**Hand-over after the visit to the gearbox-housing plant**

They machine large cast-iron housings and frames in two shifts, with interrupted cuts. They need a CNC floor-type horizontal boring and milling machine with two rotary tables, so that one table is loaded while the other is cut. We expect to sell 12 a year.

**Work**
- At least 10 m travel along the floor, 3 m upward and 1.8 m reach toward the work.
- Some bores are only 200 mm wide and 800 mm deep.
- Up to 35 t on each table, footprint 1.8 x 2.6 m, turned to any side.
- Side faces too, in steps of 5 degrees or finer.
- Bores cut from opposite sides must line up within 0.05 mm.

**Cutting**
- 50 kW, 1,500 N m at low speed, 3,000 rpm at the top.
- 20 kN thrust, 15 kN sideways.
- Rapid moves of 15 m/min along and up.

**Their equipment**
- SK50 tools to DIN 69871, up to 35 kg and 125 mm across. At least 120 on board, about 30 of them 700 mm long.
- Clamping gear for 28 mm T-slots, DIN 650.
- 400 V, 50 Hz.

**People**
- The operator, sometimes with a trainer, must follow the cutter through 2 m of height. CE marking.

**Hall**
- Existing pit, 1.0 m deep. Bay 22 x 12 m, 7 m clear above the floor.

**Money and our shop**
- Selling price about 2.8 million euros.
- We are a heavy machine builder. Our longest milling table takes 7 m, and only two fitters can scrape.

**Design reasoning**

**What the brief asks of the structure**

The worst cases are 35 t on a table, 20 kN of thrust and 15 kN sideways at full reach. I use the hall's room for more travel: 12 m along, 3.5 m up, 2.2 m of reach. Each table slides 2 m, so work is loaded clear of the column and cut close to it.

**Decisions**

1. **A ram with a boring spindle inside it.** A 150 mm spindle alone, 1.8 m out, would bend about 6 mm under 15 kN. A ram alone, 400 x 440 mm, can't enter a 200 mm bore. So the ram travels 1,200 mm for milling, and the spindle another 1,000 mm for deep bores.

2. **The headstock hangs on the column's right side.** The ram's tail, which reaches 4.7 m back from the column's front, then passes beside the column. The price is an overhang: 92 kN hangs 0.5 m from the ropes, 46 kN m that the ways must hold. The ram's screw lies beside the ram. In line behind it, screw and drive would add 1.5 + 0.8 m to a depth of 10.2 m, and miss the 12 m bay.

3. **Oil films on flat ways.** A loaded table moves about 50 t (estimate). On plain slides, at a friction of 0.1, that takes 49 kN just to move, nearly all of its drive's 56 kN. Roller rails would carry it but damp interrupted cuts poorly. Four pads with an effective 480 x 240 mm need 490 kN / 0.46 m2 = 11 bar from a 40 bar supply, which leaves room for off-centre loads. The film is 0.03 mm.

4. **One way section for the beds and the column.** Column slide, headstock and both tables run on ways 300 x 90 mm, with 14 identical keepers. The ways are ground. Scraping is limited to the bronze: 22 liners and two table tracks. That serves the price. Twelve machines a year still bring 288 such pieces, and whether two scrapers can manage them must be worked out from our hours for each.

5. **Racks along the floor, screws elsewhere.** A turning 80 x 40 screw, 10 m long, whips at about 220 rpm even with both ends clamped, or 9 m/min. Two preloaded pinions on a rack have no such limit. One gives 22 N m x 50 x 0.95 / 57.3 mm = 18 kN while the other holds against play. Height uses an 80 x 40 screw at 500 rpm: 20 m/min.

6. **A halved counterbalance.** With 3.5 m of travel, a direct cylinder standing on the column slide would reach about 7.3 m above the hall floor when extended. Ropes over a moving sheave halve its stroke to 1,750 mm and keep it between the column's ways. A 110 mm plunger at 195 bar pushes 185 kN, so the ropes lift 92 kN.

7. **Two gear ranges.** The 60 kW motor gives 382 N m. At 5:1 the spindle gets 382 x 5 x 0.95 = 1,810 N m but stops at 1,400 rpm. At 2:1 it reaches 3,500 rpm with only 730 N m. Neither alone will do, so a sliding gear changes between them. Three angular-contact bearings of 200 mm bore locate the spindle in front. The roller bearings behind float as it warms.

8. **Tables that turn on oil and lock by friction.** The ring, 1,560 to 1,800 mm across, spreads the work's 343 kN over 0.63 m2: 5.4 bar, to which the table top's own weight adds. Two clamps of 150 kN, at 780 mm radius and a friction of 0.15, hold 35 kN m. At the table's corner, 1.68 m out, 20 kN of thrust gives 34. With 15 kN sideways as well it can reach 42, so the two braked pinions help with 17.

9. **An indexing head for side faces.** It waits on a stand within the ram's reach. Two face-tooth couplings of 360 teeth give steps of 1 degree, and the main spindle indexes both axes, so the head needs no motor.

10. **Tools ride with the column.** A store at the bed's end could cost a 12 m trip, 36 s each way at 20 m/min. A chain for 146 tools would drag up to 5 t about. Instead the tools stand in seven rows of 21, less one place beside the changer's pot, and only a light handler moves. A changer carries each tool round to the spindle.

11. **A cabin that climbs.** It rises 2,400 mm on two bars beside the headstock. A 63 mm plunger gives 31 kN at 100 bar, and a valve in its foot holds the cabin if a hose bursts. Its door is the fall barrier, with both sides folded to channels.

**Making twelve a year**

- Beds, column, slides and tables: cast iron GJL-300, stress relieved and milled. The bed is 12.0 m travel + 2.8 m slide + 3.2 m for covers and overrun = 18 m. Three 6 m sections fit our 7 m milling table.
- Headstock, ram and the milling head's housings: ductile iron GJS-600.
- Both main spindles: nitriding steel 31CrMoV9, turned, nitrided and ground.
- Main gears: case-hardened 16MnCr5, ground and balanced, because the high pair runs at 51 m/s.
- Covers, cabin walls and tool shelves: laser-cut sheet and plate, most of it folded. Decks: laser-cut plate on sawn hollow sections, welded. Neither needs special tooling.

**Bought**

- Motors, gearheads, ball screws, racks, bearings, scales and control.
- Way covers, drag chains, hydraulics, face-tooth couplings, handler axes and chip conveyor.
- The feeds of the main axes and tables share one motor frame size, and all but the boring spindle's share one gearhead size, which serves the price.

**Putting it together in the pit**

1. Level the column's bed on wedges, and screw and dowel its joints.
2. Fit racks, column slide, keepers and drives.
3. Erect the column with its counterbalance, and hang the headstock.
4. Slide in the ram, then build spindles, gearbox and tail onto it.
5. Add the column covers. Pour the plinths, level the floor plates on wedges and grout them. Then add tables, cabin, decks, tool rack, changer and walkways.
6. Add the milling head, hoses and cables. Close the hoods.
7. Flush the oil, check the lift at every pocket, calibrate, and cut a test piece.

**Check against the brief**

- Travel and reach: met, 12.0 m, 3.5 m and 2.2 m.
- Narrow bores: met, 150 mm spindle with 1,000 mm stroke.
- Tables: room met, 2 x 3 m with cut corners, and endless turning. Film lift under 35 t to be tested.
- Loading during cutting: the room is there, with two separate tables 5.18 m apart. Missed for safety, since no guard stands between them; one must be added.
- Side faces: met, 1 degree steps.
- Alignment within 0.05 mm: to be tested.
- Power, torque and speed: met at the main spindle, with 57 kW, 1,810 N m and 3,500 rpm. Missed with the milling head: it is rated 800 N m and 2,500 rpm, and with the low range locked out it gets 730 N m at most. Outer sides can be turned to the main spindle; the buyer must say whether the other faces need more than the head gives.
- Thrust: met toward the work, 34 kN from the ram's drive and 45 kN from the spindle's. Missed with the milling head pointing along the bed, where the pinion gives 18 kN. Before release the control must let both pinions push against such thrust, which gives 2 x 18 = 36 kN, and racks and end buffers must be checked for that. Missed too with the head pointing up, since the height drive's 34 kN must also carry the head, about 0.6 t (estimate), and up to 9 kN of error in the counterbalance: 20 + 6 + 9 = 35 kN. Before release that drive needs ratio 7 instead of 6, which gives 39.5 kN, and a torque limit that spares its coupling, rated 500 N m. With the head pointing down it is to be tested.
- Side force: the weakest feed, along the bed, gives 18 kN less what the second pinion pushes back against play. The 15 kN asked leaves 3 kN for that preload, whose size isn't shown. It must be set within this before release, or both pinions must push together here too. Missed with the boring spindle fully out, where 15 kN bends it about 1.1 mm, so heavy milling is done with it drawn in. The buyer must say what side force the deep bores need.
- Rapid moves: met, 20 m/min; with the height drive's new ratio 17 up.
- Tools: met, 146 places at 130 mm pitch. Only the two lowest rows, 42 places, take 700 mm tools. Changing the heaviest ones is to be tested.
- SK50, 28 mm slots and 400 V: met.
- Two shifts with interrupted cuts: life not shown. That of gears, spindle bearings and ball screws must be calculated before release.
- Operator's height: met, 2.4 m. The lift with two people is to be tested.
- Hall: met in use, 19.8 x 10.2 m, and 6.0 m above the floor with the front plates raised. Missed during assembly: lowered in from above, the height screw and the cabin need 8 to 9 m, so another way in must be found. The separate floor cabinet needs its own place. The pit depth is met.
- CE marking: missed until guards between the tables and round the column's path are added; the rest is to be tested.
- Price: not costed. Shared ways, keepers and motors, bought axes, and sheet and plate work without special tooling serve it.

Other trade-offs: the whole weighs about 160 t with its plinths (estimate) and may come out a tenth heavier. A table must be slid out before it turns past the ram. Over a table, the ram needs the spindle more than 220 mm above the top. Before release the control must block both collisions. None of the changes due before release is in the model yet: it still has the height drive's ratio of 6, and lacks that drive's torque limit, the pinions' preload setting, the joint push of both pinions and the collision blocks. The milling head has coolant jets but no coolant through its spindle.

design.py (build123d, millimetres) builds the pieces and their assembly, and ends with product, the parts list, where each made piece names the folder of its shop programs. Part 1 of 13:

FILE: design.py
"""CNC floor-type horizontal boring and milling machine with two sliding rotary tables.

x runs along the bed, -y points at the work, z = 0 is the floor of the pit.
The spindle's axis lies at x = 0 and the column's front covers at y = 0.
"""
import math
from collections import defaultdict
from contextlib import contextmanager
from typing import NamedTuple

from build123d import *


X, Y, Z = Vector(1, 0, 0), Vector(0, 1, 0), Vector(0, 0, 1)
ADD, CUT, KEEP = Mode.ADD, Mode.SUBTRACT, Mode.INTERSECT
HERE = Location()
SIDES = (-1, 1)


def frame(origin, z_dir, x_dir=None):
    """The place whose z axis is z_dir."""
    return Plane(origin, x_dir or (Y if abs(z_dir.X) > 0.9 else X), z_dir).location


def spread(first, last, count):
    return [first + (last - first) * k / (count - 1) for k in range(count)]


def grid(xs, ys, zs):
    """Every point with one of the xs, ys and zs; each may be a single number."""
    xs, ys, zs = (v if isinstance(v, (list, tuple)) else [v] for v in (xs, ys, zs))
    return [(x, y, z) for x in xs for y in ys for z in zs]


def circle(diameter, count, z=0, start=0):
    turns = [math.radians(start + 360 * k / count) for k in range(count)]
    return [(diameter / 2 * math.cos(a), diameter / 2 * math.sin(a), z) for a in turns]


def about(middle, size):
    return middle - size / 2, middle + size / 2


class Bolts(NamedTuple):
    """A pattern of like screws. seats: where the heads bear; out: the way they come out; grip: the thickness clamped."""

    d: int
    length: int
    grip: float
    out: Vector
    seats: list
    kind: str = "Screw"
    reach: float = 20  # how far it comes along its axis before it enters its hole
    aside: float | list = 0  # further moves, from there outward; a number: that far away from the pattern's middle

    def at(self, place):
        seats = [(place * Pos(seat)).position for seat in self.seats]
        return self._replace(out=(place * Pos(self.out)).position - place.position, seats=seats)

    def clear(self, sink=0):
        """Cuts the clearance holes, with counterbores sink deep."""
        steps = [(CLEARANCE[self.d], -self.out, self.grip)] + [(HEAD[self.d] + 2, self.out, sink)] * (sink > 0)
        add([Solid.make_cylinder(d / 2, length, Plane(frame(seat, way))) for d, way, length in steps for seat in self.seats], mode=CUT)

    def holes(self, depth=None):
        """Diameter, mouths, way and depth of the tapped holes in the piece underneath."""
        return self.d, [Vector(seat) - self.out * self.grip for seat in self.seats], -self.out, depth or self.length - self.grip + self.d / 2

    def tap(self, depth=None):
        rods(*self.holes(depth), CUT)

    def threads(self, depth=None):
        """The tapped holes as a bought unit lists them."""
        reach = self.grip + depth if depth else self.length + self.d / 2
        ends = [(Vector(seat) - self.out * self.grip, Vector(seat) - self.out * reach) for seat in self.seats]
        return [thread(False, self.d, PITCH[self.d], mouth, floor) for mouth, floor in ends]


class Pins(NamedTuple):
    """The drive pins that stand on a bought flange."""

    d: int
    way: Vector
    feet: list

    def stand(self):
        rods(self.d - HOUSING_FIT, self.feet, self.way, 1.5 * self.d)

    def ream(self, depth=None):
        rods(self.d, self.feet, self.way, depth or 2 * self.d, CUT)


def sheet_screws(out, seats, grip=2):
    return Bolts(6, 12, grip, out, seats, "Button screw")


def thread(male, d, pitch, start, end):
    return {"male": male, "d": d, "pitch": pitch, "from": list(start), "to": list(end)}


# ISO 273 clearance holes, ISO 4762 heads and sockets, coarse pitches
CLEARANCE = {5: 5.5, 6: 6.6, 8: 9, 10: 11, 12: 13.5, 16: 17.5, 20: 22, 24: 26, 30: 33}
HEAD = {5: 8.5, 6: 10, 8: 13, 10: 16, 12: 18, 16: 24, 20: 30, 24: 36, 30: 45}
SOCKET = {5: 4, 6: 5, 8: 6, 10: 8, 12: 10, 16: 14, 20: 17, 24: 19, 30: 22}
PITCH = {5: 0.8, 6: 1, 8: 1.25, 10: 1.5, 12: 1.75, 16: 2, 20: 2.5, 24: 3, 30: 3.5}
DOWEL = (20, 100)  # ISO 8734, reamed in place once the pieces are aligned
PRESS, KEY_PRESS = 0.04, 0.05  # interference of hubs and cartridges, and of keys and fixed splines
BACKLASH = 0.04  # by which a tooth is thin, in modules
SEAT_FIT, HOUSING_FIT = 0.012, 0.02  # interference of a bearing on its shaft (k5) and in its housing (N6)
RELIEF_W, RELIEF_R = 2.5, 0.8  # the groove at a ground shoulder is as deep as its radius
SHOULDER_R, CENTRE_HOLE = 1.5, 5  # inside corner of a hardened shoulder that nothing seats on; depth of a centre hole
PORTS = {"G1/4": (13.16, 1.337), "G1/2": (20.96, 1.814), "G1": (33.25, 2.309)}  # ISO 228: diameter and pitch

# ---- Levels and travels
FLOOR = 1000  # hall floor above the pit's floor
SPINDLE_Z = FLOOR + 1755
X_RANGE, Y_RANGE, Z_STROKE, W_STROKE, V_STROKE = (-3250, 8750), (-1100, 2400), 1200, 1000, 2000
X_STROKE, Y_STROKE = X_RANGE[1] - X_RANGE[0], Y_RANGE[1] - Y_RANGE[0]

# ---- Hydrostatic flat ways, alike on X, Y and V
# A way's frame lies on its outer top edge: x along it, y outward, z off its face.
WAY_W, WAY_T, WAY_OVERHANG = 300, 90, 70
FILM, PAD, PAD_LAND, POCKET_DEPTH = 0.03, 10, 20, 3
WAY_PAD, GUIDE_PAD = (500, 260, 120, PAD_LAND), (400, 70, 28, PAD_LAND)  # length, width, length of the inlet slot, and land
LIP = 100  # of the slide, beyond the way's edge
KEEPER_L, KEEPER_T, KEEPER_POCKET = 800, 50, (-50, -15)
KEEPER_TOP = -WAY_T - FILM
# The screws, class 10.9 at 250 kN, stand near the joint's inner edge, which stays shut to 50 bar in the pockets
KEEPER_BOLTS = Bolts(24, 90, KEEPER_T, -Z, grid(spread(*about(0, KEEPER_L - 160), 3), 38, KEEPER_TOP - KEEPER_T), reach=27)
KEEPER_FEED, FEED_RING, FEED_RING_SEAT = 160, (11, 2), (15, 1.5)  # the feed, from the pocket's middle, and the O-ring where it crosses the joint
# Way oil, 40 bar. A block of flow controllers sits in a notch at the slide's end, one for each way. From each of its ports (y, z)
# a deep passage runs to one pocket; those of far pockets pass over or beside the drillings of near ones.
WAY_OIL_BAR, PASSAGE_D, FEED_D, NOTCH_L, NOTCH_H = 40, 18, 7, 65, 85
PAD_PORTS, RING_PORT, KEEPER_PORTS = [(-96 - 36 * k, 40) for k in range(4)], (-60, 40), [(22, 25), (22, 55)]
GUIDE_INLETS = [(-WAY_W / 2 + side * (WAY_W / 2 + PAD), -36) for side in SIDES]
GUIDE_PORTS = [[(y + side * out, z + rise) for out, rise in ((52, 52), (71, 71), (42, 81), (66, 102))] for side, (y, z) in zip(SIDES, GUIDE_INLETS)]
CONTROLLER = ((-60, 0), (-WAY_W - LIP, LIP), (2, 80))
CONTROLLER_BOLTS = Bolts(10, 70, 49, -X, grid(-49, (-290, -20), 41))
CONTROLLER_INLET, PRESSURE_SWITCH = (frame((-30, CONTROLLER[1][0] - 30, z), -Y) for z in (24, 58))
CONTROLLER_TIE = frame((-17, CONTROLLER[1][0] - 170, 41), X, Y)  # a tongue holds hose and lead
SOLE_T = 75  # of a slide, over its ways
# Absolute scales: a steel tape bonded to the inner side of the second way, and a reading head under the slide
SCALE_W, SCALE_T, SCALE_GAP, SCALE_DROP, SCALE_OVERRUN = 20, 2, 1, 30, 200
SCALE_HEAD_AT = Pos(0, -WAY_W - SCALE_T - SCALE_GAP, PAD)
SCALE_HEAD_BOLTS = Bolts(8, 25, 12, -Z, grid((-55, 55), -20, -12))

# ---- Beds of column and tables share one section
WEDGE = (250, 160, 72)  # up to 14 t stand on each, under a loaded table at the end of its stroke
WAY_Z, WAY_EDGE, TROUGH_Z = 650, 900, 400
BED_FOOT, FOOT_T, FOOT_BOLT_Y, BED_WALL, RIB = 1010, 60, 950, 30, 25
WEDGE_BOLT = Bolts(24, 90, FOOT_T, Z, [(0, 0, WEDGE[2] + FOOT_T)])
BUFFER_D, BUFFER_H, BUFFER_STUD = 50, 50, 28
GUTTER_EDGE, GUTTER_TOP, SEAT_H = 920, 470, 10  # the gutters catch what leaves the keepers; machined seats stand proud of the casting
BED_DRAIN, DAM_Z = frame((150, GUTTER_EDGE, TROUGH_Z + 22), Y), TROUGH_Z + 50  # a dam at each end keeps the oil off the joints
BAR_HOLE_D, BAR_HOLE_Z = 100, 240  # for lifting bars
OIL_UNIT, OIL_UNITS = (1200, 700, 350), [Pos(-5600, 3000, 0), Pos(-3700, -2860, 0) * Rot(0, 0, 90)]  # of the runway and of the tables
OIL_UNIT_PORTS = [frame((x, -OIL_UNIT[1] / 2, 50), -Y) for x in spread(-150, 150, 6)]
PIT_BOX, PIT_BOXES = (550, 300, 450), {"Supply box": Pos(3050, 2750, 0) * Rot(0, 0, -90), "Table box": Pos(-3250, -1900, 0)}  # the machine's lines end at their sockets

# ---- Servo gearmotor: size 180 planetary gearhead on a size 180 motor
GEARMOTOR_SQ, GEARHEAD_L, SERVO_L = 180, 234, 290
SERVO_TORQUE, SERVO_RPM, GEARHEAD_EFFICIENCY, SCREW_EFFICIENCY = 42, 3000, 0.95, 0.9
PINION_RATIO, PINION_MOTOR_TORQUE = 50, 22  # those that turn the pinions of X and B
GEARMOTOR_SPIGOT, GEARMOTOR_SHAFT, GEARMOTOR_SHAFT_L, GEARMOTOR_KEY = 160, 55, 105, (16, 4.3)
SPIGOT_PLAY = 0.06  # H7/g6
GEARMOTOR_COLLAR = (21, 35)  # a table's pinion is pressed up to it
ROOT_R, CREST_R = 0.5, 0.8  # inside corners of hardened keyways and splines, and the edges that lie in them
GEARMOTOR_BOLTS = Bolts(12, 40, 20, -Z, circle(215, 4, -20, 45), aside=42)
SERVO_SOCKET, SERVO_SOCKET_AT = 48, Pos(0, GEARMOTOR_SQ / 2 + 24, -160)  # an angled socket for one hybrid cable, which can be turned

# ---- Ball screw drives
# A drive's frame lies on the screw's shoulder: the thread runs to +z, the motor sits at -z.
JOURNAL, JOURNAL_L, DRIVE_END, DRIVE_END_L = 50, 80, 40, 60
COUPLING_D, COUPLING_L, COUPLING_HUB, COUPLING_SCREW, BELLOWS_FOLDS = 124, 133, 51, (43, 17), 4  # the screw: off the axis, and from the hub's end
THRUST_BEARING, TAIL_BEARING = (JOURNAL, 140, 54), (JOURNAL, 90, 20)
THRUST_BOLTS = Bolts(10, 70, THRUST_BEARING[2], -Z, circle(113, 12, -THRUST_BEARING[2], 15), reach=300)
TAIL_CLIP = (47, 60, 2)  # DIN 471, 50 x 2: groove, outside and thickness
LANTERN_L, LANTERN_SQ, LANTERN_FOOT, LANTERN_FOOT_T = 265, 190, 290, 25
LANTERN_HOLE, LANTERN_WINDOW = 90, ((-45, 45), (-220, -60), 20)  # the window reaches coupling and lock nut
LANTERN_BOLTS = Bolts(16, 50, LANTERN_FOOT_T, -Z, grid((-120, 120), (-60, 60), 0))
SCREW_WALL, LUG_L, LUG_W, BUFFER_OFFSET = 40, 130, 300, 118
GUSSET = (153, 183)  # on each side of the lanterns of Y and V: they lead a stalled drive's thrust to the next rib with about 25 N/mm2
NUT_HOME = LANTERN_FOOT_T + SCREW_WALL + BUFFER_H  # the nut's seat at the motor's end of the stroke


class BallScrew(NamedTuple):
    d: int
    lead: int
    stroke: int
    nut: int
    flange: int
    buffer: tuple = (BUFFER_OFFSET, 0)

    @property
    def length(self):
        return NUT_HOME + self.stroke + LUG_L + BUFFER_H

    @property
    def nut_bolts(self):
        """DIN 69051-5, pattern 2: four holes 30 degrees apart on each side, clear of the flange's flats."""
        return Bolts(12, 40, 20, -Z, [seat for angle in spread(-45, 45, 4) for seat in circle(self.flange - 20, 2, -20, angle)])


# ---- Telescopic way covers
# A cover's frame lies on the bed's end face, with x toward the slide.
COVER_T, COVER_STEP, COVER_BOTTOM = 3, 8, 560


class WayCover(NamedTuple):
    name: str
    boxes: int
    stroke: int
    closed: int
    half_width: int
    eaves: int
    rise: int

    @property
    def pull(self):
        return self.stroke / (self.boxes - 1)

    @property
    def slide_bolts(self):
        """In a frame on the slide's end face."""
        return Bolts(8, 16, COVER_T, -X, [(-COVER_T, y, self.eaves + self.rise * (1 - abs(y) / self.half_width) + 20) for y in (-700, 700)])


COVER_BED_BOLTS = Bolts(8, 16, COVER_T, -X, grid(-COVER_T, (-700, 700), WAY_Z - 50))

BED_SECTION_L, BED_Y = 6000, 1150
SLIDE_X, SLIDE_L, SLIDE_TOP = -700, 2800, 1100
BED_X = SLIDE_X + sum(X_RANGE) / 2
BED_WEDGES = [Pos(x, side * FOOT_BOLT_Y, 0) * Rot(0, 0, 90 - 90 * side) for x in spread(-2700, 2700, 4) for side in SIDES]
BED_JOINT_BOLTS = Bolts(24, 90, 60, -X, grid(BED_SECTION_L / 2 - 60, (-950, 950), (230, 400)), aside=400)
BED_DOWELS = grid((BED_SECTION_L - DOWEL[1]) / 2, (-950, 950), 315)
RACK_L, RACKS, RACK_PITCH, RACK_Z, X_PINION_TEETH = 3000, 5, 20, (590, 640), 18
RACK_MODULE = RACK_PITCH / math.pi
RACK_Y = RACK_MODULE * X_PINION_TEETH / 2  # its pitch line, from the bed's middle
RACK_BACK = RACK_Y + 54  # it lies against a shoulder, which takes the pinions' push; a dowel takes the thrust
RACK_BOLTS, RACK_DOWEL = Bolts(16, 60, 33, Z, grid(spread(-1400, 1400, 8), RACK_Y + 32, RACK_Z[0] + 33)), Vector(0, RACK_Y + 32, RACK_Z[1])
X_PINIONS, X_WELL_Z = (-150, 210), WAY_Z + PAD + 30
X_STOP_Y, X_STOP_Z, X_STOP_SEAT = -300, 570, TROUGH_Z + SEAT_H
# 45 t at rapid speed, with the drive still pushing, bring 4.3 kJ: a hydraulic buffer at each end takes that with about 55 kN
X_BUFFER_D, X_BUFFER_OUT, X_BUFFER_L, X_OVERRUN, X_STOP = 64, 130, 200, 100, (260, 120, 225)
X_STOPS = [Pos(0, X_STOP_Y, X_STOP_SEAT) * Rot(0, 0, angle) * Pos(LUG_L / 2 + X_BUFFER_OUT, 0, 0) for angle in (180, 0)]  # in a section's frame
X_STOP_BOLTS, X_STOP_WALL = Bolts(24, 90, 50, Z, grid(130, (-30, 30), 50)), 80
X_STOP_BUFFER = frame((0, 0, X_STOP_Z - X_STOP_SEAT), -X)
X_BUFFER_SCREW = Bolts(12, 40, 0, Y, [X_STOP_BUFFER.position + Vector(X_STOP_WALL / 2, X_BUFFER_D / 2 - 0.03 + 40)])  # its tip holds the buffer, whose collar takes the blow
SLIDE_WAYS = [frame((SLIDE_X, BED_Y + side * WAY_EDGE, WAY_Z), Z, X * side) for side in SIDES]
SLIDE_PADS, SLIDE_KEEPERS = spread(-1080, 1080, 4), (-930, 930)
X_WELL = ((X_PINIONS[0] - 170, X_PINIONS[1] + 170), about(BED_Y, 900))
WELL_DRAIN = (30, BED_Y + 330)  # the way oil's hoses and the scale's lead pass it too
SLIDE_EYES = grid(about(SLIDE_X, SLIDE_L - 120), (BED_Y - 250, BED_Y + 400), SLIDE_TOP)
SLIDE_TIES = [[frame((x, WELL_DRAIN[1] - 15, WAY_Z + PAD - 9), Z, X) for x in xs] for xs in ((350,), (-300, -1000, -1700))]  # under the sole, to each flow controller
TURN_TIE = frame((-1950, WELL_DRAIN[1] - 170, WAY_Z + PAD - 9), Z, X)  # where the hose swings out to meet the far controller
RACK_TIE = frame((SLIDE_X + SLIDE_L / 2 - NOTCH_L + 9, BED_Y + 140, WAY_Z + 38), -X, -Y)  # round the sole's edge, where the hose crosses the rack
X_COVER = WayCover("Bed cover", 9, X_STROKE + 2 * X_OVERRUN, (3 * BED_SECTION_L - X_STROKE - SLIDE_L) // 2 - X_OVERRUN, 1060, 900, 60)
X_CHAIN_Y, X_CHAIN_W, X_CHAIN_H, X_CHAIN_R, X_CHAIN_END = 2600, 330, 84, 400, -550
X_CHAIN_RUNS = (4500, 4500 - sum(X_RANGE) / 2)
X_CHAIN_BOLTS = Bolts(8, 16, 8, Z, grid(X_CHAIN_RUNS[0] + 30, (-110, 110), 8))
CHAIN_TROUGH_L, CHAIN_TROUGH_T = X_STROKE / 2 + 700, 8
X_CHAIN, X_CHAIN_AT = (X_CHAIN_W, X_CHAIN_H, X_CHAIN_R), Pos(X_CHAIN_END - X_CHAIN_RUNS[1], X_CHAIN_Y, CHAIN_TROUGH_T)

# ---- Column (Y)
COLUMN_X, COLUMN_Y, COLUMN_TOP = (-1580, -640), (230, 1570), FLOOR + 5720
COLUMN_WALL, COLUMN_BAYS, COLUMN_FOOT_T, COLUMN_FLANGE = 40, 8, 80, 120
Y_WAY_X = -335  # the ways' faces
Y_WAY_EDGES = (COLUMN_Y[0] - WAY_OVERHANG, COLUMN_Y[1] + WAY_OVERHANG)
Y_GUTTER = ((-500, -285), (87, 1688))  # round the foot of both ways: it leads the headstock's oil through the slide's well into the bed
COLUMN_BOLTS = Bolts(30, 130, COLUMN_FOOT_T, Z, [(x, y, SLIDE_TOP + COLUMN_FOOT_T) for x, y in (
    (-1645, 330), (-1645, 900), (-1645, 1470), (-1480, 1635), (-1060, 1635), (-640, 1635), (-1130, 192), (-750, 192), (-500, 620), (-500, 1180))], aside=400)
Y_SCREW, Y_RATIO, Y_SCREW_AT, Y_LUG_TOP = BallScrew(80, 40, Y_STROKE, 125, 165), 6, (-480, 800), 380
Y_DRIVE = frame((*Y_SCREW_AT, SPINDLE_Z + Y_RANGE[1] + Y_LUG_TOP + NUT_HOME), -Z, Y)
# Counterbalance: a plunger of 110 at 195 bar lifts a sheave with 185 kN, so two ropes of 240 kN breaking load carry the headstock's 92 kN.
# Its 17 l come from a 120 l accumulator, which keeps the force within a tenth; the Y drive has 34 kN for that, the head and the cut
BALANCE_AT, BALANCE_PLUNGER, BALANCE_L, SHEAVE_D, ROPE_D = Pos(-500, 1160, 2500), 110, 1950, 320, 16
SHEAVE_Z = BALANCE_L + 220  # above the foot, with the headstock down
BALANCE_BOLTS = Bolts(16, 50, 25, Z, grid((-78, 78), (-90, 90), 25))
BALANCE_PORT = BALANCE_AT * frame((-55, 70, 160), Y)  # with the burst valve
ROPE_X, ROPE_END_L = about(BALANCE_AT.position.X, 30), 130
COLUMN_DOWELS = [(-1645, 615, SLIDE_TOP - 40), (-850, 1635, SLIDE_TOP - 40)]
CORE_COVER_X, CORE_COVER_Z = about(sum(COLUMN_X) / 2, 520), (SLIDE_TOP + 190, COLUMN_TOP - 130)  # closes the core holes at the back
CORE_COVER_SCREWS = sheet_screws(Y, grid(about(sum(COLUMN_X) / 2, 470), COLUMN_Y[1] + 2, spread(CORE_COVER_Z[0] + 200, CORE_COVER_Z[1] - 200, 3)))
# Cap and the frame on the right side
FRONT_Y, SIDE_X, CAP_LEFT, CAP_REAR, CAP_H, CAP_FLOOR, CORNER_R = -25, 560, -1240, 1650, 200, 40, 100
CAP_BOLTS = Bolts(24, 90, CAP_FLOOR, Z, grid((-960, -820), (330, 1365), COLUMN_TOP + CAP_FLOOR), reach=200)
UPRIGHT, UPRIGHT_PLATE_T, GUIDE_DEPTH = (120, 180, 12), 20, 58
UPRIGHT_Y = (GUIDE_DEPTH + UPRIGHT[1] / 2, 1150)
UPRIGHTS = [Pos(SIDE_X - UPRIGHT[0] / 2, y, SLIDE_TOP) * Rot(0, 0, angle) for y, angle in zip(UPRIGHT_Y, (0, 180))]
UPRIGHT_L = COLUMN_TOP - SLIDE_TOP - 2 * UPRIGHT_PLATE_T
UPRIGHT_FOOT_BOLTS = Bolts(16, 50, UPRIGHT_PLATE_T, Z, grid(5, (130, 190), UPRIGHT_PLATE_T))
UPRIGHT_HEAD_BOLT = Bolts(16, 60, CAP_FLOOR, Z, [(0, 0, COLUMN_TOP - SLIDE_TOP + CAP_FLOOR)], reach=200)
SIDE_OPENING = (UPRIGHT_Y[0] + UPRIGHT[1] / 2, UPRIGHT_Y[1] - UPRIGHT[1] / 2)
SIDE_PANEL_Z, SIDE_PANEL_PITCH, LINTEL = 1140, 984, (120, 120, 6)
LINTEL_Z = COLUMN_TOP - UPRIGHT_PLATE_T - LINTEL[1] / 2
SIDE_PANELS = {"Side panel": SIDE_PANEL_PITCH - 3, "Top side panel": 515}
# Front
FRONT_COVER_X = (CAP_LEFT, -630)
FRONT_COVERS = {"Lower front cover": (SLIDE_TOP + 5, 2858), "Middle front cover": (2862, 5418), "Upper front cover": (5422, COLUMN_TOP - 2)}
HOSE_DUCT, HOSE_DUCT_L = (220, 80, 3), 4855
HOSE_DUCT_AT = Pos(-1420, COLUMN_Y[0] - HOSE_DUCT[1] / 2, SLIDE_TOP + 5)
HOSE_DUCT_SCREWS = Bolts(10, 25, HOSE_DUCT[2], -Y, grid(HOSE_DUCT_AT.position.X, COLUMN_Y[0] - HOSE_DUCT[2], (1440, 2200, 2320, 4060, 5900)), "Button screw", reach=100)
OPENING, GUIDE_BOTTOM, GROOVE_DEPTH, GROOVE_PITCH, PLATE_T = 790, 110, 30, 5, 2
PLATE_W = OPENING + 2 * GROOVE_DEPTH - 1
# The upper plates stand on the ends of their grooves until the apron's ears lift them; the lower ones hang from it and from each other
UPPER_PLATE_H, UPPER_RESTS, LIFTER_Z = 500, [5810 - 475 * k for k in range(6)], 4120
LOWER_PLATE_H, LOWER_RESTS, CATCH_H = 1125, [GUIDE_BOTTOM + 20] * 3, 70
GROOVES = [3.3 + GROOVE_PITCH * k for k in range(len(UPPER_RESTS) + 1 + len(LOWER_RESTS))]  # the plates' front faces
APRON_Y = GROOVES[len(UPPER_RESTS)]
GUIDE_LEVELS = (1500, 3900, 6300)
GUIDE_SCREWS = sheet_screws(X, grid(SIDE_X + 2, 28, GUIDE_LEVELS))
LEFT_GUIDE_SCREWS = sheet_screws(-X, grid(-SIDE_X - 2, 28, GUIDE_LEVELS))
BRACKET_SCREWS = sheet_screws(-Y, grid(-SIDE_X - 20, COLUMN_Y[0] - 2, GUIDE_LEVELS))
CORNER_SCREWS = sheet_screws(X, grid(SIDE_X + 2, 92, GUIDE_LEVELS))
SIGN_W, SIGN_Z, NAME_PLATE = 1090, 6200, (740, 430)
SIGN_SCREWS = sheet_screws(-Y, grid((-520, 520), -2, (SIGN_Z + 50, COLUMN_TOP - 50)))
LAMP_PLACE = Pos(-120, FRONT_Y, COLUMN_TOP + 160)
LAMP_BOLTS = Bolts(8, 16, 4, -Y, grid((-45, 45), -4, 20))
TRUNNIONS, TRUNNION_THREAD = [frame((x, FRONT_Y, COLUMN_TOP + 75), -Y) for x in (-870, 90)], 16
HOSE_ARM, HOSE_ARM_L = (80, 120, 4), 700
HOSE_ARM_PLACE = frame((COLUMN_X[0] + 40, -10, COLUMN_TOP + 60), Y)
HOSE_ARM_BOLTS = Bolts(12, 40, HOSE_ARM[2], Z, grid(COLUMN_X[0] + 40, (320, 620), COLUMN_TOP + HOSE_ARM[2]), reach=HOSE_ARM[1])
TERMINAL_BOX_BOLTS = Bolts(16, 60, CAP_FLOOR, Z, grid(SIDE_X - 60, (1380, 1560), COLUMN_TOP + CAP_FLOOR), reach=200)

# ---- Headstock; its frame lies on the spindle's axis at y = 0
HEADSTOCK = Pos(0, 0, SPINDLE_Z)
HEADSTOCK_W, HEADSTOCK_Y, HEADSTOCK_Z = 650, (-150, 1500), (-390, 790)
HEADSTOCK_WAYS = [frame((Y_WAY_X, y, sum(HEADSTOCK_Z) / 2), X, Z * -side) for y, side in zip(Y_WAY_EDGES, SIDES)]
# With the ram in, the headstock pitches with 44 kN m about its ropes: 19 bar on these guide pads, and 28 with a full upward cut
HEADSTOCK_PADS, HEADSTOCK_GUIDE_PAD = (-330, 330), (520, 80, 28, 12)
RAM_W, RAM_H, RAM_FACE = 400, 440, -315
RAM_PADS, RAM_PADS_Y = (-555, 555), sum(HEADSTOCK_Y) / 2
RAM_SIDE_PAD, RAM_ROWS, LINER_LEAD = (500, 150, 100, PAD_LAND), 260, (6, 1.5)  # two rows on each side, fed apart, take the spindle's torque
RAM_FLAT_WAYS = [frame((0, RAM_PADS_Y, side * RAM_H / 2), Z * side, -Y) for side in SIDES]
RAM_SIDE_WAYS = [frame((side * RAM_W / 2, RAM_PADS_Y, z), X * side, -Y) for side in SIDES for z in about(0, RAM_ROWS)]
RAM_WAYS = RAM_FLAT_WAYS + RAM_SIDE_WAYS
TUNNEL_DRAIN_D, TUNNEL_DRAINS = 22, (Y_WAY_EDGES[0] + 6, Y_WAY_EDGES[0] + WAY_W - 6)  # the tunnel is wiped at both ends, and empties down the front way
MOTOR_VENTS = grid(HEADSTOCK_W / 2, (250, 600), 520)  # the main motor's fan draws its air here
RAM_PAD_PORTS, RAM_PAD_PASSAGE = [frame((RAM_PADS_Y - HEADSTOCK_Y[1], side * 25, 26), -X) for side in SIDES], 11  # G1/4, in the frame of each: a fitting of 22 across stands between wiper and hood
HEADSTOCK_EYES = grid((-200, 240), (250, 1100), HEADSTOCK_Z[1])
Y_CHAIN, Y_CHAIN_RUNS = (114, 110, 300), (Y_RANGE[1] / 2 + 50, 50 - Y_RANGE[0] / 2)  # hangs between the front upright and the headstock
Y_CHAIN_AT = frame((SIDE_X - UPRIGHT[0] - Y_CHAIN[0] / 2, 100, SPINDLE_Z + HEADSTOCK_Z[1] - Y_CHAIN_RUNS[1]), Y, Z)
Y_CHAIN_BOLTS = Bolts(8, 25, 15, -Y, grid(Y_CHAIN_RUNS[0] - 30, Y_CHAIN[0] / 2 - 15, (30, 80)), reach=Y_CHAIN[0])
WIPER_FRAME, WIPER_T, WIPER_RIM = (550, 600, 60), 8, 15
WIPER_BOLTS = Bolts(10, 70, 49, -Y, grid((-245, 245), HEADSTOCK_Y[0] - 49, (-265, 265)))
ROUND_COVERS = [frame((0, HEADSTOCK_Y[0], 365), -Y), frame((0, HEADSTOCK_Y[0] - WIPER_FRAME[2], -285), -Y)]
ROUND_COVER_BOLT = Bolts(8, 16, 4, Z, [(0, 0, 4)])
APRON_Z, APRON_HATCH = (-950, 1805), ((-10, 360), (820, 1115))
APRON_SCREWS = sheet_screws(-Y, grid((-270, -80), APRON_Y, HEADSTOCK_Z[1] + 35))
Z_SCREW, FEED_RATIO, Z_SCREW_X = BallScrew(63, 20, Z_STROKE, 95, 135, (110, 38)), 3, 335
Z_DRIVE = frame((Z_SCREW_X, 3100, 0), -Y, Z)
Z_BEAM_SEAT, Z_BEAM_SLOT_Y = HEADSTOCK_W / 2 - 5, 1050  # the flanks of this slot carry the overhang
Z_BEAM_BOLTS = Bolts(24, 90, 50, X, grid(Z_BEAM_SEAT + 50, (1160, 1440), (-120, 120)), reach=100)
Z_BEAM_TOP, Z_CHAIN, Z_CHAIN_RUNS = 190, (130, 70, 150), (Z_STROKE / 2 + 100, 100)
Z_CHAIN_AT = Pos(365, 3160 - Z_STROKE / 2, Z_BEAM_TOP) * Rot(0, 0, -90)  # its fixed end

# ---- Ram and spindles; their frame lies on the ram's face, with z into the ram and y up
RAM = HEADSTOCK * frame((0, RAM_FACE, 0), Y, -X)
FACE_PLATE_T, RAM_END = 70, 3100
FACE_PLATE_BOLTS = Bolts(16, 60, 33, -Z, circle(335, 8, FACE_PLATE_T - 33, 22.5))
HEAD_CLAMPS, HEAD_CLAMP_D, HEAD_CLAMP_L, HEAD_CLAMP_SEAT, FINE_PITCH = grid((-150, 150), (-170, 170), 0), 60, 52, 59, 2
HEAD_CLAMP_THREAD, HEAD_CLAMP_LAND = 34, (56, 39)  # behind its thread its own O-ring seals in a smooth bore: diameter and start
FACE_PLATE_SIDE_HOLES = [(RAM_W / 2, 120, 20), (RAM_W / 2, 40, 55)]  # M8
HEADSTOCK_PLUGS = [frame((-HEADSTOCK_W / 2, HEADSTOCK_Y[0] + 35, z), -X) for z in about(0, 400)]
HEAD_PORTS, HEAD_PORT_D, HEAD_SPIGOT = circle(345, 4), 16, (284, 6)  # oil, air and coolant for the attachments, and the recess that centres them
O_RING, O_RING_SEAT = (27, 3), (33, 2.3)  # round each passage that crosses a joint
NOSE_D, NOSE_OUT, BAR_D, BAR_OUT = 254, 35, 150, 85
TAPER_D, TAPER_L, DRIVE_KEY_W, DRIVE_KEY_H = 69.85, 101.75, 25.4, 12.5  # SK50, DIN 69871
TAPER_END_D, SOCKET_L, COLLET_GROOVE = TAPER_D - TAPER_L * 7 / 24, 170, (48, (108, 124))  # the collet opens in that groove
DRIVE_KEY_BOLT, DRIVE_KEY_CHAMFER = Bolts(8, 25, 14, -Z, [(51, 0, -1.5)]), 1  # from the spindle's face
FRONT_BEARING, REAR_BEARING, BAR_BEARING = (200, 280, 38), (190, 260, 33), (120, 180, 28)  # the front set alone locates the spindle; the three rear ones float on their rollers
PILOT, GEARBOX_PILOT = 8, 310  # the face plate is centred in the bearings' seat and clamps their outer rings; the gearbox is centred in the ram's end
FRONT_SET = [FACE_PLATE_T + PILOT + k * FRONT_BEARING[2] for k in range(3)]
FRONT_SET_END = FRONT_SET[-1] + FRONT_BEARING[2]
MIDDLE_Z = 1700  # a bearing and a bush halve the spans of both spindles, which keeps their first critical speed above the top speed
FRONT_NUT, BAR_NUT, LARGE_PITCH = (FRONT_BEARING[0], 226, 32), (BAR_BEARING[0], 138, 24), 3
# Passages run the ram's length: to the four ports, to the four head clamps, and to and from the front bearings
RAM_CORE_D, RAM_SHOULDER_D, RAM_PASSAGE_D, RAM_PORT_Z = 300, 266, 22, RAM_END - 30
CLAMP_PASSAGES, BEARING_PASSAGES = grid((-135, 135), (-155, 155), 0), [(side * 100, side * 185, 0) for side in SIDES]
BUSH, BAR_WIPER_W = (BAR_D + 0.08, 165, 150), 10  # pressing it in takes half of a bush's play
MIDDLE_BUSH, MIDDLE_BUSH_Z = (BUSH[0], 161, BUSH[2]), about(MIDDLE_Z + REAR_BEARING[2] / 2, BUSH[2])
# The two front bushes take the cut: they are greased from two plugged ports in the spindle's nose, through ring grooves and two flutes. The other two only steady the bar, and lubricate themselves
BUSH_RINGS, GREASE_GROOVE, GREASE_HOLE = spread(10, BUSH[2] - 10, 4), (5, 1.5), 4
GREASE_PORTS = [frame((0, side * NOSE_D / 2, BAR_WIPER_W - NOSE_OUT + BUSH_RINGS[0]), Y * side) for side in SIDES]
GEARBOX_W, GEARBOX_TOP, GEARBOX_WALL, GEARBOX_FRONT, GEARBOX_END, COVER_END = 464, 640, 22, RAM_END + 45, RAM_END + 350, RAM_END + 390
REAR_BEARINGS, SPINDLE_END, SPINDLE_KEY_Z = (RAM_END + 5, GEARBOX_END + 2), COVER_END - 2, (RAM_END + 90, RAM_END + 230)
GEARBOX_BOLTS = Bolts(24, 90, 45, Z, grid((-160, 160), (-180, 180), GEARBOX_FRONT), reach=350)
# The four screws round the spindle take the W thrust, 34 kN each at its peak; bosses inside the wall carry screws and dowels
GEARBOX_COVER_BOLTS, COVER_DOWELS = Bolts(16, 60, 24, Z, grid((-207, 207), (-150, 150, 380, 560), GEARBOX_END + 24)), grid((-207, 207), 250, COVER_END)
COVER_BOSS, COVER_CORD, CORD_GROOVE = (28, 52), (3, 3), (4, 8.5, 2.4)  # the groove's edges, from the room, and its depth
# A labyrinth round each end of the spindle gear keeps the oil from the bearings, and drains back into the box
GEAR_SLEEVE_D, LABYRINTH_D, LABYRINTH_W, LABYRINTH_BOSS = 210, REAR_BEARING[1] + 0.07, 24, 296
LABYRINTH_DRAIN = (8, Vector(0, -GEAR_SLEEVE_D / 2 - 9, LABYRINTH_W), LABYRINTH_W - 5)  # diameter, mouth and depth
LABYRINTHS = [Pos(0, 0, REAR_BEARINGS[0] + REAR_BEARING[2] + 1), frame((0, 0, REAR_BEARINGS[1] - 1), -Z, -X)]
GEARBOX_INLET, GEARBOX_DRAIN = frame((-GEARBOX_W / 2, 330, RAM_END + 140), -X), frame((-190, -190, COVER_END), Z)  # spray oil
RAM_VALVES = ((GEARBOX_W / 2, 430), (2790, 2910), (420, 600))  # on the gearbox, in the headstock's frame
RAM_VALVE_BOLTS = Bolts(10, 70, 55, X, grid(GEARBOX_W / 2 + 55, 2810, (445, 575)), reach=160)
Z_SCALE_HEAD_AT = frame((GEARBOX_W / 2, 2870, Z_BEAM_TOP + SCALE_T + SCALE_GAP), -X)
GEAR_MODULE, GEAR_W, HIGH_W, NEUTRAL = 4, 50, 35, 5
GEAR_GRADE, TIP_RELIEF = 3, 0.02  # ISO 1328: the high pair runs at 51 m/s, so the flanks are ground after hardening and each wheel is balanced
SHIFT = HIGH_W + NEUTRAL + GEAR_W  # the high pair has parted before the low one meets
INPUT_TEETH, HIGH_TEETH, LOW_TEETH = (30, 60), (70, 70), (40, 100)  # driver and driven
INPUT_Z, HIGH_Z, LOW_Z = RAM_END + 50, RAM_END + 110, RAM_END + 270
# A 90 degree cutter, sunk into every gap, points the tooth ends that slide into mesh; it leans outward to pass the next rim
POINTING_D, POINTING_DEPTH, POINTING_LEAN = 20, 6, 35
SLIDING_RIMS = [(HIGH_TEETH[0], (HIGH_Z, HIGH_Z + HIGH_W), -Z, 0.5), (LOW_TEETH[0], (LOW_Z - SHIFT, LOW_Z - SHIFT + GEAR_W), Z, 0.5)]  # teeth, span, pointed end, phase
SPINDLE_RIMS = [(HIGH_TEETH[1], (HIGH_Z, HIGH_Z + HIGH_W), Z, 0), (LOW_TEETH[1], (LOW_Z, LOW_Z + GEAR_W), -Z, 0)]
SPLINES, SPLINE_ROOT, SPLINE_D, SPLINE_W, SPLINE_PLAY, SPLINE_Z = 8, 62, 72, 12, 0.04, (INPUT_Z, LOW_Z + GEAR_W + 10)  # ISO 14
LAYSHAFT_BEARINGS = (GEARBOX_FRONT - TAIL_BEARING[2], GEARBOX_END + 2)
SENSOR_D, SENSOR_PITCH, SENSOR_AT = 30, 1.5, Pos(-192, 0, LOW_Z + GEAR_W + 1)  # reads the teeth of the spindle gear as sine and cosine, to 0.02 degrees
INDEX_MARK = (8, 183, 6)  # and, once a turn, this hole in line with the drive keys: diameter, radius and depth
MAIN_SHAFT, MAIN_SPIGOT = 55, 230
LAYSHAFT = Pos(0, GEAR_MODULE * sum(HIGH_TEETH) / 2, 0)
MAIN_MOTOR = LAYSHAFT * Pos(0, GEAR_MODULE * sum(INPUT_TEETH) / 2, RAM_END)
MAIN_MOTOR_BOLTS = Bolts(16, 50, 22, -Z, circle(400, 4, -22, 45), aside=400)
# Inside the wall a drilled boss feeds a nozzle pipe for each mesh: its level, the middle of its face, and how far before it the pipe ends
SPRAY_BOSS, SPRAY_PIPE = (36, 48), 6
SPRAY_TIP = GEARBOX_INLET.position + X * (GEARBOX_WALL + SPRAY_BOSS[1])
SPRAY_OUTLETS = [SPRAY_TIP + Vector(-12, 0, -SPRAY_BOSS[0] / 2), SPRAY_TIP, SPRAY_TIP + Vector(-12, 0, SPRAY_BOSS[0] / 2)]
SPRAY_JETS = [(LAYSHAFT.position.Y + GEAR_MODULE * INPUT_TEETH[1] / 2, INPUT_Z + GEAR_W / 2, 60), (GEAR_MODULE * HIGH_TEETH[1] / 2, HIGH_Z + HIGH_W / 2, 60), (GEAR_MODULE * LOW_TEETH[1] / 2, LOW_Z + GEAR_W / 2, 130)]
MAIN_TORQUE, SPINDLE_RPM = 382, 3500  # 60 kW from 1500 rpm
SHIFT_CYLINDER = Pos(0, 470, COVER_END)
SHIFT_BOLTS = Bolts(8, 25, 12, Z, grid((-48, 48), 0, 12))
FORK_GROOVE_D, FORK_Z = 100, (HIGH_Z + HIGH_W + 0.2, LOW_Z - SHIFT - 0.2)
W_SCREW, W_SCREW_Y = BallScrew(63, 10, W_STROKE, 95, 135), 190
W_SHOULDER = COVER_END + SCREW_WALL + W_SCREW.length
W_DRIVE = frame((0, W_SCREW_Y, W_SHOULDER), -Z, -X)
W_MOTOR, W_MOTOR_SEAT = frame((0, 229.3, -60), -Z, -X), 116  # in the drive's frame; the motor shifts in its holes to tighten the belt
W_MOTOR_BOLTS, W_MOTOR_SPIGOT = Bolts(12, 40, 23, -Z, circle(200, 4, -23, 45), reach=300), 114.3
W_FIXTURE_HOLES = grid((-125, 125), 0, 0), grid((-80, 80), 342, -80)  # hold its bracket on the mill
W_PULLEYS, BELT_Z = (56, 28), (-130, -95)  # teeth of pitch 8, on screw and motor
THRUST_HOUSING_Z = (W_SHOULDER - NUT_HOME - LUG_L, W_SHOULDER - NUT_HOME)
BAR_SHOULDER = THRUST_HOUSING_Z[0] + 30
# Tool clamp: 100 disc springs, in pairs, pull the drawbar with 25 kN; a piston that stands clear of it pushes it forward with 49 kN at 160 bar
BAR_END, BAR_BORE, DRAWBAR_D, DRAWBAR_BORE, DRAWBAR_TIP, DRAWBAR_STROKE, RELEASE_GAP = BAR_SHOULDER + 90, 32, 30, 8, 20, 10, 2
DISC_SPRING, SPRING_PAIRS, SPRING_L, SPRING_FREE, SPRING_SEAT = (31, 63, 3.5), 50, 378, 420, BAR_END - 400  # DIN 2093 A 63
COLLET_Z = (SOCKET_L - DRAWBAR_TIP - 2, SOCKET_L - 14, SOCKET_L - 6)  # where its collar begins, where the fingers hook behind it, and where they end
EJECTOR = (15, 5)  # a tool keeps the drawbar 2.6 off its rear stop; at full stroke this nose pushes it 0.7 out of the taper
DRAWBAR_THREAD, DRAWBAR_NUT_D, DRAWBAR_NUT_Z = (27, 1.5), 84, (SPRING_SEAT + SPRING_L, BAR_END + 30)
UNION_TUBE_D, UNION_TUBE_L = 16, 70  # takes coolant and air from the rotary union in the piston
UNION_SEAL, UNION_SEAL_Z = (UNION_TUBE_D, 36, 30), DRAWBAR_NUT_Z[1] + RELEASE_GAP + 1  # a cartridge with a pair of carbide faces, screwed into the piston
LEAK_HOLES_Z = DRAWBAR_NUT_Z[1] - 10  # the nut's flange throws what leaks out through the cap, behind the bearings
DRAWBAR_LANDS, LAND_D, LAND_L = spread(SOCKET_L - BAR_OUT + 50, SPRING_SEAT - 80, 9), BAR_BORE - 0.12, 30  # guide it in the bore
DRAWBAR_GROOVE = 4.2  # in the first land: its O-ring keeps the coolant from the springs
COOLANT_TUBE = (11, 30, 9)  # its seat in the drawbar, and how far it stands out: a clamped tool's stud pushes it in by 2.4
BAR_CAP_THREAD, BAR_CAP_Z, RELEASE_THREAD, RELEASE_NECK = 190, (BAR_SHOULDER + 2 * BAR_BEARING[2], BAR_END + 66), 100, 30
TAIL_W, TAIL_FLOOR, TAIL_END = 330, -185, W_SHOULDER - LANTERN_FOOT_T
TAIL_BOLTS = Bolts(16, 60, 23, Z, grid((-125, 125), (-140, 90), COVER_END + 23), reach=150, aside=[Z * 600])
# The screw pushes 190 above the spindle: two roller blocks take that couple with 33 kN each, 99 at the peak, and are rated 179
W_RAIL_L, W_RAIL_Z, W_BLOCK_L, W_BLOCKS = 1450, COVER_END + SCREW_WALL + 5, 153, [Pos(0, 0, sum(THRUST_HOUSING_Z) / 2 + z) for z in (0, 260)]
CRADLE_TOP, CRADLE_END, TAIL_PILOT = -40, W_BLOCKS[1].position.Z + LUG_L / 2, 4  # the housing's foot reaches back under the release cylinder
W_RAIL_BOLTS = Bolts(12, 40, 21, Y, grid(0, TAIL_FLOOR + 21, spread(*about(W_RAIL_Z + W_RAIL_L / 2, 13 * 105), 14)), reach=150)
W_BLOCK_BOLTS = Bolts(12, 40, 15, -Y, grid((-50, 50), TAIL_FLOOR + 45, (-40, 40)), reach=100)
TAIL_LID_SCREWS = [sheet_screws(X * side, [(side * (TAIL_W / 2 + 2), 90, z)]) for side, z in zip(SIDES, (TAIL_END - 400, COVER_END + 200))]
CLAMP_HOSES_AT, TAIL_TIE = frame((-190, -12, BAR_CAP_Z[1] + 50), -Z, Y), frame((-TAIL_W / 2 - 14, 195, TAIL_END - 475), X, Z)  # the tool clamp's hoses roll in a loop between the two
BELT_GUARD_SCREWS = [sheet_screws(X * side, [(side * 112, 230, -70)]) for side in SIDES]
HOOD_T = 2.5
HOOD_X, HOOD_Y, HOOD_Z = (-243, Z_SCREW_X + 100 + HOOD_T), (HEADSTOCK_Y[1] + 2, 4700), (-260, 770)  # round all that lies behind the headstock
# Two lids in its roof: motors, valves, rotary union and belt are reached and lifted out there
HOOD_LID, HOOD_LID_LAP, HOOD_LIDS = (600, 1360), 30, [Pos(sum(HOOD_X) / 2, y, HOOD_Z[1]) for y in (2550, 3970)]
HOOD_LID_SCREWS = sheet_screws(Z, grid(about(0, HOOD_LID[0] - HOOD_LID_LAP), (-450, 450), 2))
HOOD_SCREWS = Bolts(10, 25, HOOD_T, X, grid(HOOD_X[1], (2100, 3000), (-150, 150)), "Button screw")

# ---- Sliding rotary tables; a table's frame lies on its axis, on the pit's floor
TABLES = [(35, -3685, 0), (5215, -3515, 34)]  # x, y and angle of each
TABLE_W, TABLE_L, TABLE_T, TABLE_CORNER = 2000, 3000, 290, (240, 200)
TABLE_TOP = FLOOR + 650
TABLE_UNDER = TABLE_TOP - TABLE_T
SLOT, SLOT_HEAD, SLOT_NECK, SLOT_DEPTH = 28, 47, 32, 52  # T-slot 28, DIN 650
TABLE_SLOT_PITCH, TABLE_SLOTS, CROSS_SLOT_Y = 180, 11, 1410
V_OUT = -3860  # the table's axis at the outer end of its stroke
TABLE_BED_L, TABLE_BED_Y = 4750, V_OUT + V_STROKE / 2

TABLE_BED_WEDGES = [Pos(x, side * FOOT_BOLT_Y, 0) * Rot(0, 0, 90 - 90 * side) for x in spread(-2010, 2010, 4) for side in SIDES]
SADDLE_L, SADDLE_W, SADDLE_TOP = 1830, 2280, 1222
SADDLE_WAYS = [frame((side * WAY_EDGE, 0, WAY_Z), Z, Y * -side) for side in SIDES]
SADDLE_PADS, SADDLE_KEEPERS = (-595, 595), (-410, 410)  # the keepers' feeds pass 25 beside those of the guide pads
V_CHAIN, V_CHAIN_Y = (130, 46, 100), -380  # width, height and radius; it lies in the bed's trough
V_CHAIN_AT = Pos(0, V_CHAIN_Y, TROUGH_Z + 2)  # its fixed end, at the bed's middle
CHAIN_BOLTS = Bolts(8, 25, 10, Z, grid(30, (-57, 57), 10))
V_RISER = (480, V_CHAIN_Y)  # hoses and cables come up through the trough's floor here
LUG_BRIDGE_T = 90  # carries the nut's lug across the saddle's middle room
SADDLE_STRAP_X, SADDLE_STRAP = 250, (60, 15)  # bridges the open rooms, and carries the ties of the oil lines
SADDLE_TIES = [frame((SADDLE_STRAP_X, y, WAY_Z + PAD - 11), Z, Y) for y in (310, -785, 785)] + [frame((40, NOTCH_L - SADDLE_L / 2 - 9, WAY_Z + 44), Y, -X)]
V_SCALE_TIES = [frame((577, y, WAY_Z + PAD - 4), Z, Y) for y in (325, 180)]
V_SCREW, V_SCREW_Z = BallScrew(63, 12, V_STROKE, 95, 135), 520
V_DRIVE = frame((-(V_STROKE + LUG_L) / 2 - NUT_HOME, 0, V_SCREW_Z), X)  # in the table bed's frame
V_CLOSED = (TABLE_BED_L - V_STROKE - SADDLE_L) // 2
V_COVERS = [WayCover("Outer table cover", 6, V_STROKE, V_CLOSED, SADDLE_W // 2, FLOOR, 0), WayCover("Inner table cover", 6, V_STROKE, V_CLOSED, 1100, 1085, 90)]
SADDLE_COVERS = {"short": 540, "long": SADDLE_L - 542}
# Rotary bearing and drive
THRUST_RING, THRUST_Z, THRUST_POCKETS = (1560, 1800), 1310, 6
RING_GUTTER = (955, 1242, 1275)  # catches what leaves the outer land: radius, floor and brim
SADDLE_HATCH = ((-330, 330), (735, 1075))  # under the inner way cover: the gearmotors come out here, and the reading head is reached
RING_FEEDS = {-470: PAD_PORTS[3], 0: RING_PORT, 470: PAD_PORTS[2]}  # along each way, and the port that feeds the pocket above
GEAR_WELL_Z, RING_GEAR_Z, RING_GEAR_BORE, GEAR_HUB, CENTRING_BORE = 1230, (1235, 1305), 1020, (480, 580), (100, 60)
B_MODULE, B_TEETH, B_PINION_TEETH = 8, 150, 18
B_PINIONS = [Rot(0, 0, angle) * Pos(B_MODULE * (B_TEETH + B_PINION_TEETH) / 2, 0, GEAR_WELL_Z - 30) for angle in (72, 108)]
RING_GEAR_BOLTS = Bolts(16, 60, 32, -Z, circle(1100, 8, RING_GEAR_Z[1] - 32))
CENTRE_BEARING, CENTRE_BEARING_Z, CENTRE_BOSS_D, CENTRE_BOSS_Z = (240, 360, 92), 1200, 480, (1160, 1315)
CENTRE_NUT, CENTRE_NUT_PITCH = (330, 370, 20), 3  # a threaded ring holds the outer ring down: bore, thread and height
CENTRE_NUT_Z = CENTRE_BEARING_Z + CENTRE_BEARING[2]
KING_PIN_D, KING_PIN_CORE, SCALE_RING_BORE, SCALE_RING_D = 264, 90, 256, 276
SCALE_RING_Z = CENTRE_BOSS_Z[0] - SCALE_DROP - SCALE_W / 2
ANGLE_HEAD_AT = Pos(0, -SCALE_RING_D / 2 - SCALE_GAP, CENTRE_BOSS_Z[0])
CLAMP_D, CLAMP_COLLAR, CLAMP_POST, CLAMP_Z = 125, (140, 10), ((620, 740), (-100, 100), (GEAR_WELL_Z, 1475)), 1385
TABLE_CLAMPS = [Rot(0, 0, angle) * frame((CLAMP_POST[0][0], 0, CLAMP_Z), X) for angle in (0, 180)]
# Each presses through a shoe that has the track's radius, with 11 N/mm2; released, it stands 0.5 clear
CLAMP_L, CLAMP_SHOE, CLAMP_SHOE_GAP = 135, (140, 100), 0.5
CLAMP_PORT, CLAMP_HOSE_Y = frame((700, CLAMP_POST[1][1], CLAMP_Z), Y), 170
CLAMP_PIPE, CLAMP_UNION = 6, frame((CLAMP_PORT.position.X, CLAMP_HOSE_Y, SADDLE_TOP - 50), -Z)  # the hose ends under the gear well, and pipes go on to both clamps
KING_PIN_BOLTS = Bolts(16, 50, 25, -Z, circle(160, 4, CENTRE_BEARING_Z - 25), reach=80, aside=[Y * 210, Z * -700])
# Skirts on the long sides
SKIRT_TOP, SKIRT_EAVES, SKIRT_HEM, SKIRT_OUT, SKIRT_T = 1565, 1365, 1300, 215, 2
SKIRT_LONG, SKIRT_SHORT, STRIP_T = 1255, 680, 6
SKIRT_SCREWS = Bolts(10, 25, SKIRT_T + STRIP_T, X, grid(TABLE_W / 2 + SKIRT_T + STRIP_T, spread(-1240, 1240, 9), 1615), "Button screw")
SKIRT_SLOPE = frame((TABLE_W / 2, 0, SKIRT_TOP), Vector(SKIRT_TOP - SKIRT_EAVES, 0, SKIRT_OUT).normalized(), Y)
# Fixtures on the left table, each over a slot
RISERS = [(-720, -825), (-720, 215), (-720, 1045), (360, -810), (360, 300), (360, 1130), (180, -1450)]
RISER_H, CUBE = 130, (200, 210, 135)
V_BLOCK, V_BLOCK_AT, JACK_AT = (740, 100, 350), Pos(-345, 1255, 0), Pos(45, 1095, 0)
RISER_BOLT = Bolts(24, 300, 250, Z, [(0, 0, 250)])
CUBE_HOLES, CUBE_THREAD = grid((-45, 45), (-45, 45), RISER_H + CUBE[2]), (20, 30)  # in its top: diameter, and length of what screws in
CUBE_FITTINGS = {"Eye bolt": [(0, 2), (2, 1)], "Support post": [(3, 1), (4, 3)], "Clamping stud": [(5, 2)], "Rest screw": [(1, 0), (1, 2), (1, 3)]}  # cube and hole
REST_SCREW_H, REST_SCREW_FLATS = 50, 30

DECK_BEAM, JOIST, MAGAZINE_JOIST, DECK_T = (100, 150, 12.5), (60, 120, 4), (120, 120, 12.5), 8
JOIST_Z = SLIDE_TOP + DECK_BEAM[1]
DECK_Z = JOIST_Z + JOIST[1] + DECK_T
MAGAZINE_DECK_X, MAGAZINE_DECK_Y = (-3700, -1720), (480, 4220)
PLATFORM_W, PLATFORM_Y, PLATFORM_X, SERVICE_X = 1180, (1750, 3560), 630, -1700
# The service deck has a stair of its own, and a gangway 760 wide before the cabinet. A sheet guard on each deck, as long as the tail hood and too high
# to reach over, closes the shaft in which the headstock's tail runs; a locked gate closes the platform toward the cabin's shaft
SERVICE_DECK, SERVICE_JOIST, SERVICE_HOSES = ((SERVICE_X, -260), (PLATFORM_Y[0], 3800)), (60, 120, 8), ((-500, -300), (2380, 2680))
TAIL_GUARD, TAIL_GUARDS = (HOOD_Y[1] - PLATFORM_Y[0], 2500), [Pos(x, PLATFORM_Y[0], DECK_Z) * Rot(0, 0, 90) for x in (SERVICE_DECK[0][1] - 50, PLATFORM_X + 50)]
GUARD_TUBE, TAIL_GUARD_BOLTS = 40, Bolts(8, 25, 17, Z, grid((380, 1650), (-35, 35), 17))
# A folded sheet from the column's back to that guard's post shuts the headstock's rear lip and keeper off from the gangway
KEEPER_GUARD_X, KEEPER_GUARD_LEVELS = (-520, TAIL_GUARDS[0].position.X - GUARD_TUBE / 2), [DECK_Z + z for z in (300, 1100, 2300)]
KEEPER_GUARD_SCREWS = (sheet_screws(Y, grid(KEEPER_GUARD_X[0] - 22, COLUMN_Y[1] + 2, KEEPER_GUARD_LEVELS)),
                       sheet_screws(-X, grid(KEEPER_GUARD_X[1] - 2, PLATFORM_Y[0] + 28, KEEPER_GUARD_LEVELS)))
STAIR_X, STAIR_STEP, STAIR_TREADS, STAIR_RAIL = (-1100, -340), (130, 230), 5, (34, 950)  # going and rise; the hand rail's tube and height
END_RAIL_X = (PLATFORM_X + 120, PLATFORM_X + PLATFORM_W - 40)
DECK_BEAMS = {560: (-2040, -1790), 1800: (-1600, 520), 2090: (-1600, 520)}  # y of each, and x of its bolts
# A girder on the slide's back reaches under the middle of the tool rack: 147 tools of 35 kg bend it by 0.4, and the joists to 50 N/mm2
GIRDER, GIRDER_L, GIRDER_FACE, GIRDER_PADS, MAGAZINE_JOISTS = (200, 400, 10), 2780, 2225, (-2000, -960), (-3600, -2755, -2360, -1815)
GIRDER_AT = frame((-3660, GIRDER_FACE + GIRDER[0] / 2, JOIST_Z - GIRDER[1] / 2), X)
GIRDER_BOLTS = Bolts(24, 50, GIRDER[2], Y, grid(GIRDER_PADS, GIRDER_FACE + GIRDER[2], (930, 1050)), reach=GIRDER[0])
RAIL_POST, RAIL_TUBE, RAIL_POST_H, RAIL_POSTS, RAIL_LEVELS = (40, 40, 3), (30, 30, 2), 950, (1870, 2580, 3500), (1990, 2300)
CABINET, POWER_PACK, VALVE_BOX = (1100, 500, 1800), (900, 600, 500), (335, 290, 610)
MANIFOLD = ((0, 400), (-240, -100), (POWER_PACK[2], POWER_PACK[2] + 180))
MEDIA_BLOCK = ((POWER_PACK[0] / 2, POWER_PACK[0] / 2 + 80), (-240, 200), (190, 290))  # way oil, coolant and air come in here
PACK_PORTS = {**{name: frame((x, MANIFOLD[1][0], sum(MANIFOLD[2]) / 2), -Y) for name, x in (("counterbalance", 375), ("cabin lift", 230), ("slide oil", 160), ("slide switches", 100), ("valve box", 35))},
              **{name: frame((x, sum(MANIFOLD[1]) / 2, MANIFOLD[2][1]), Z) for name, x in (("ram", 300), ("headstock oil", 180), ("headstock switches", 110))},
              "inlets": frame((MEDIA_BLOCK[0][1], 130, sum(MEDIA_BLOCK[2]) / 2), X)}
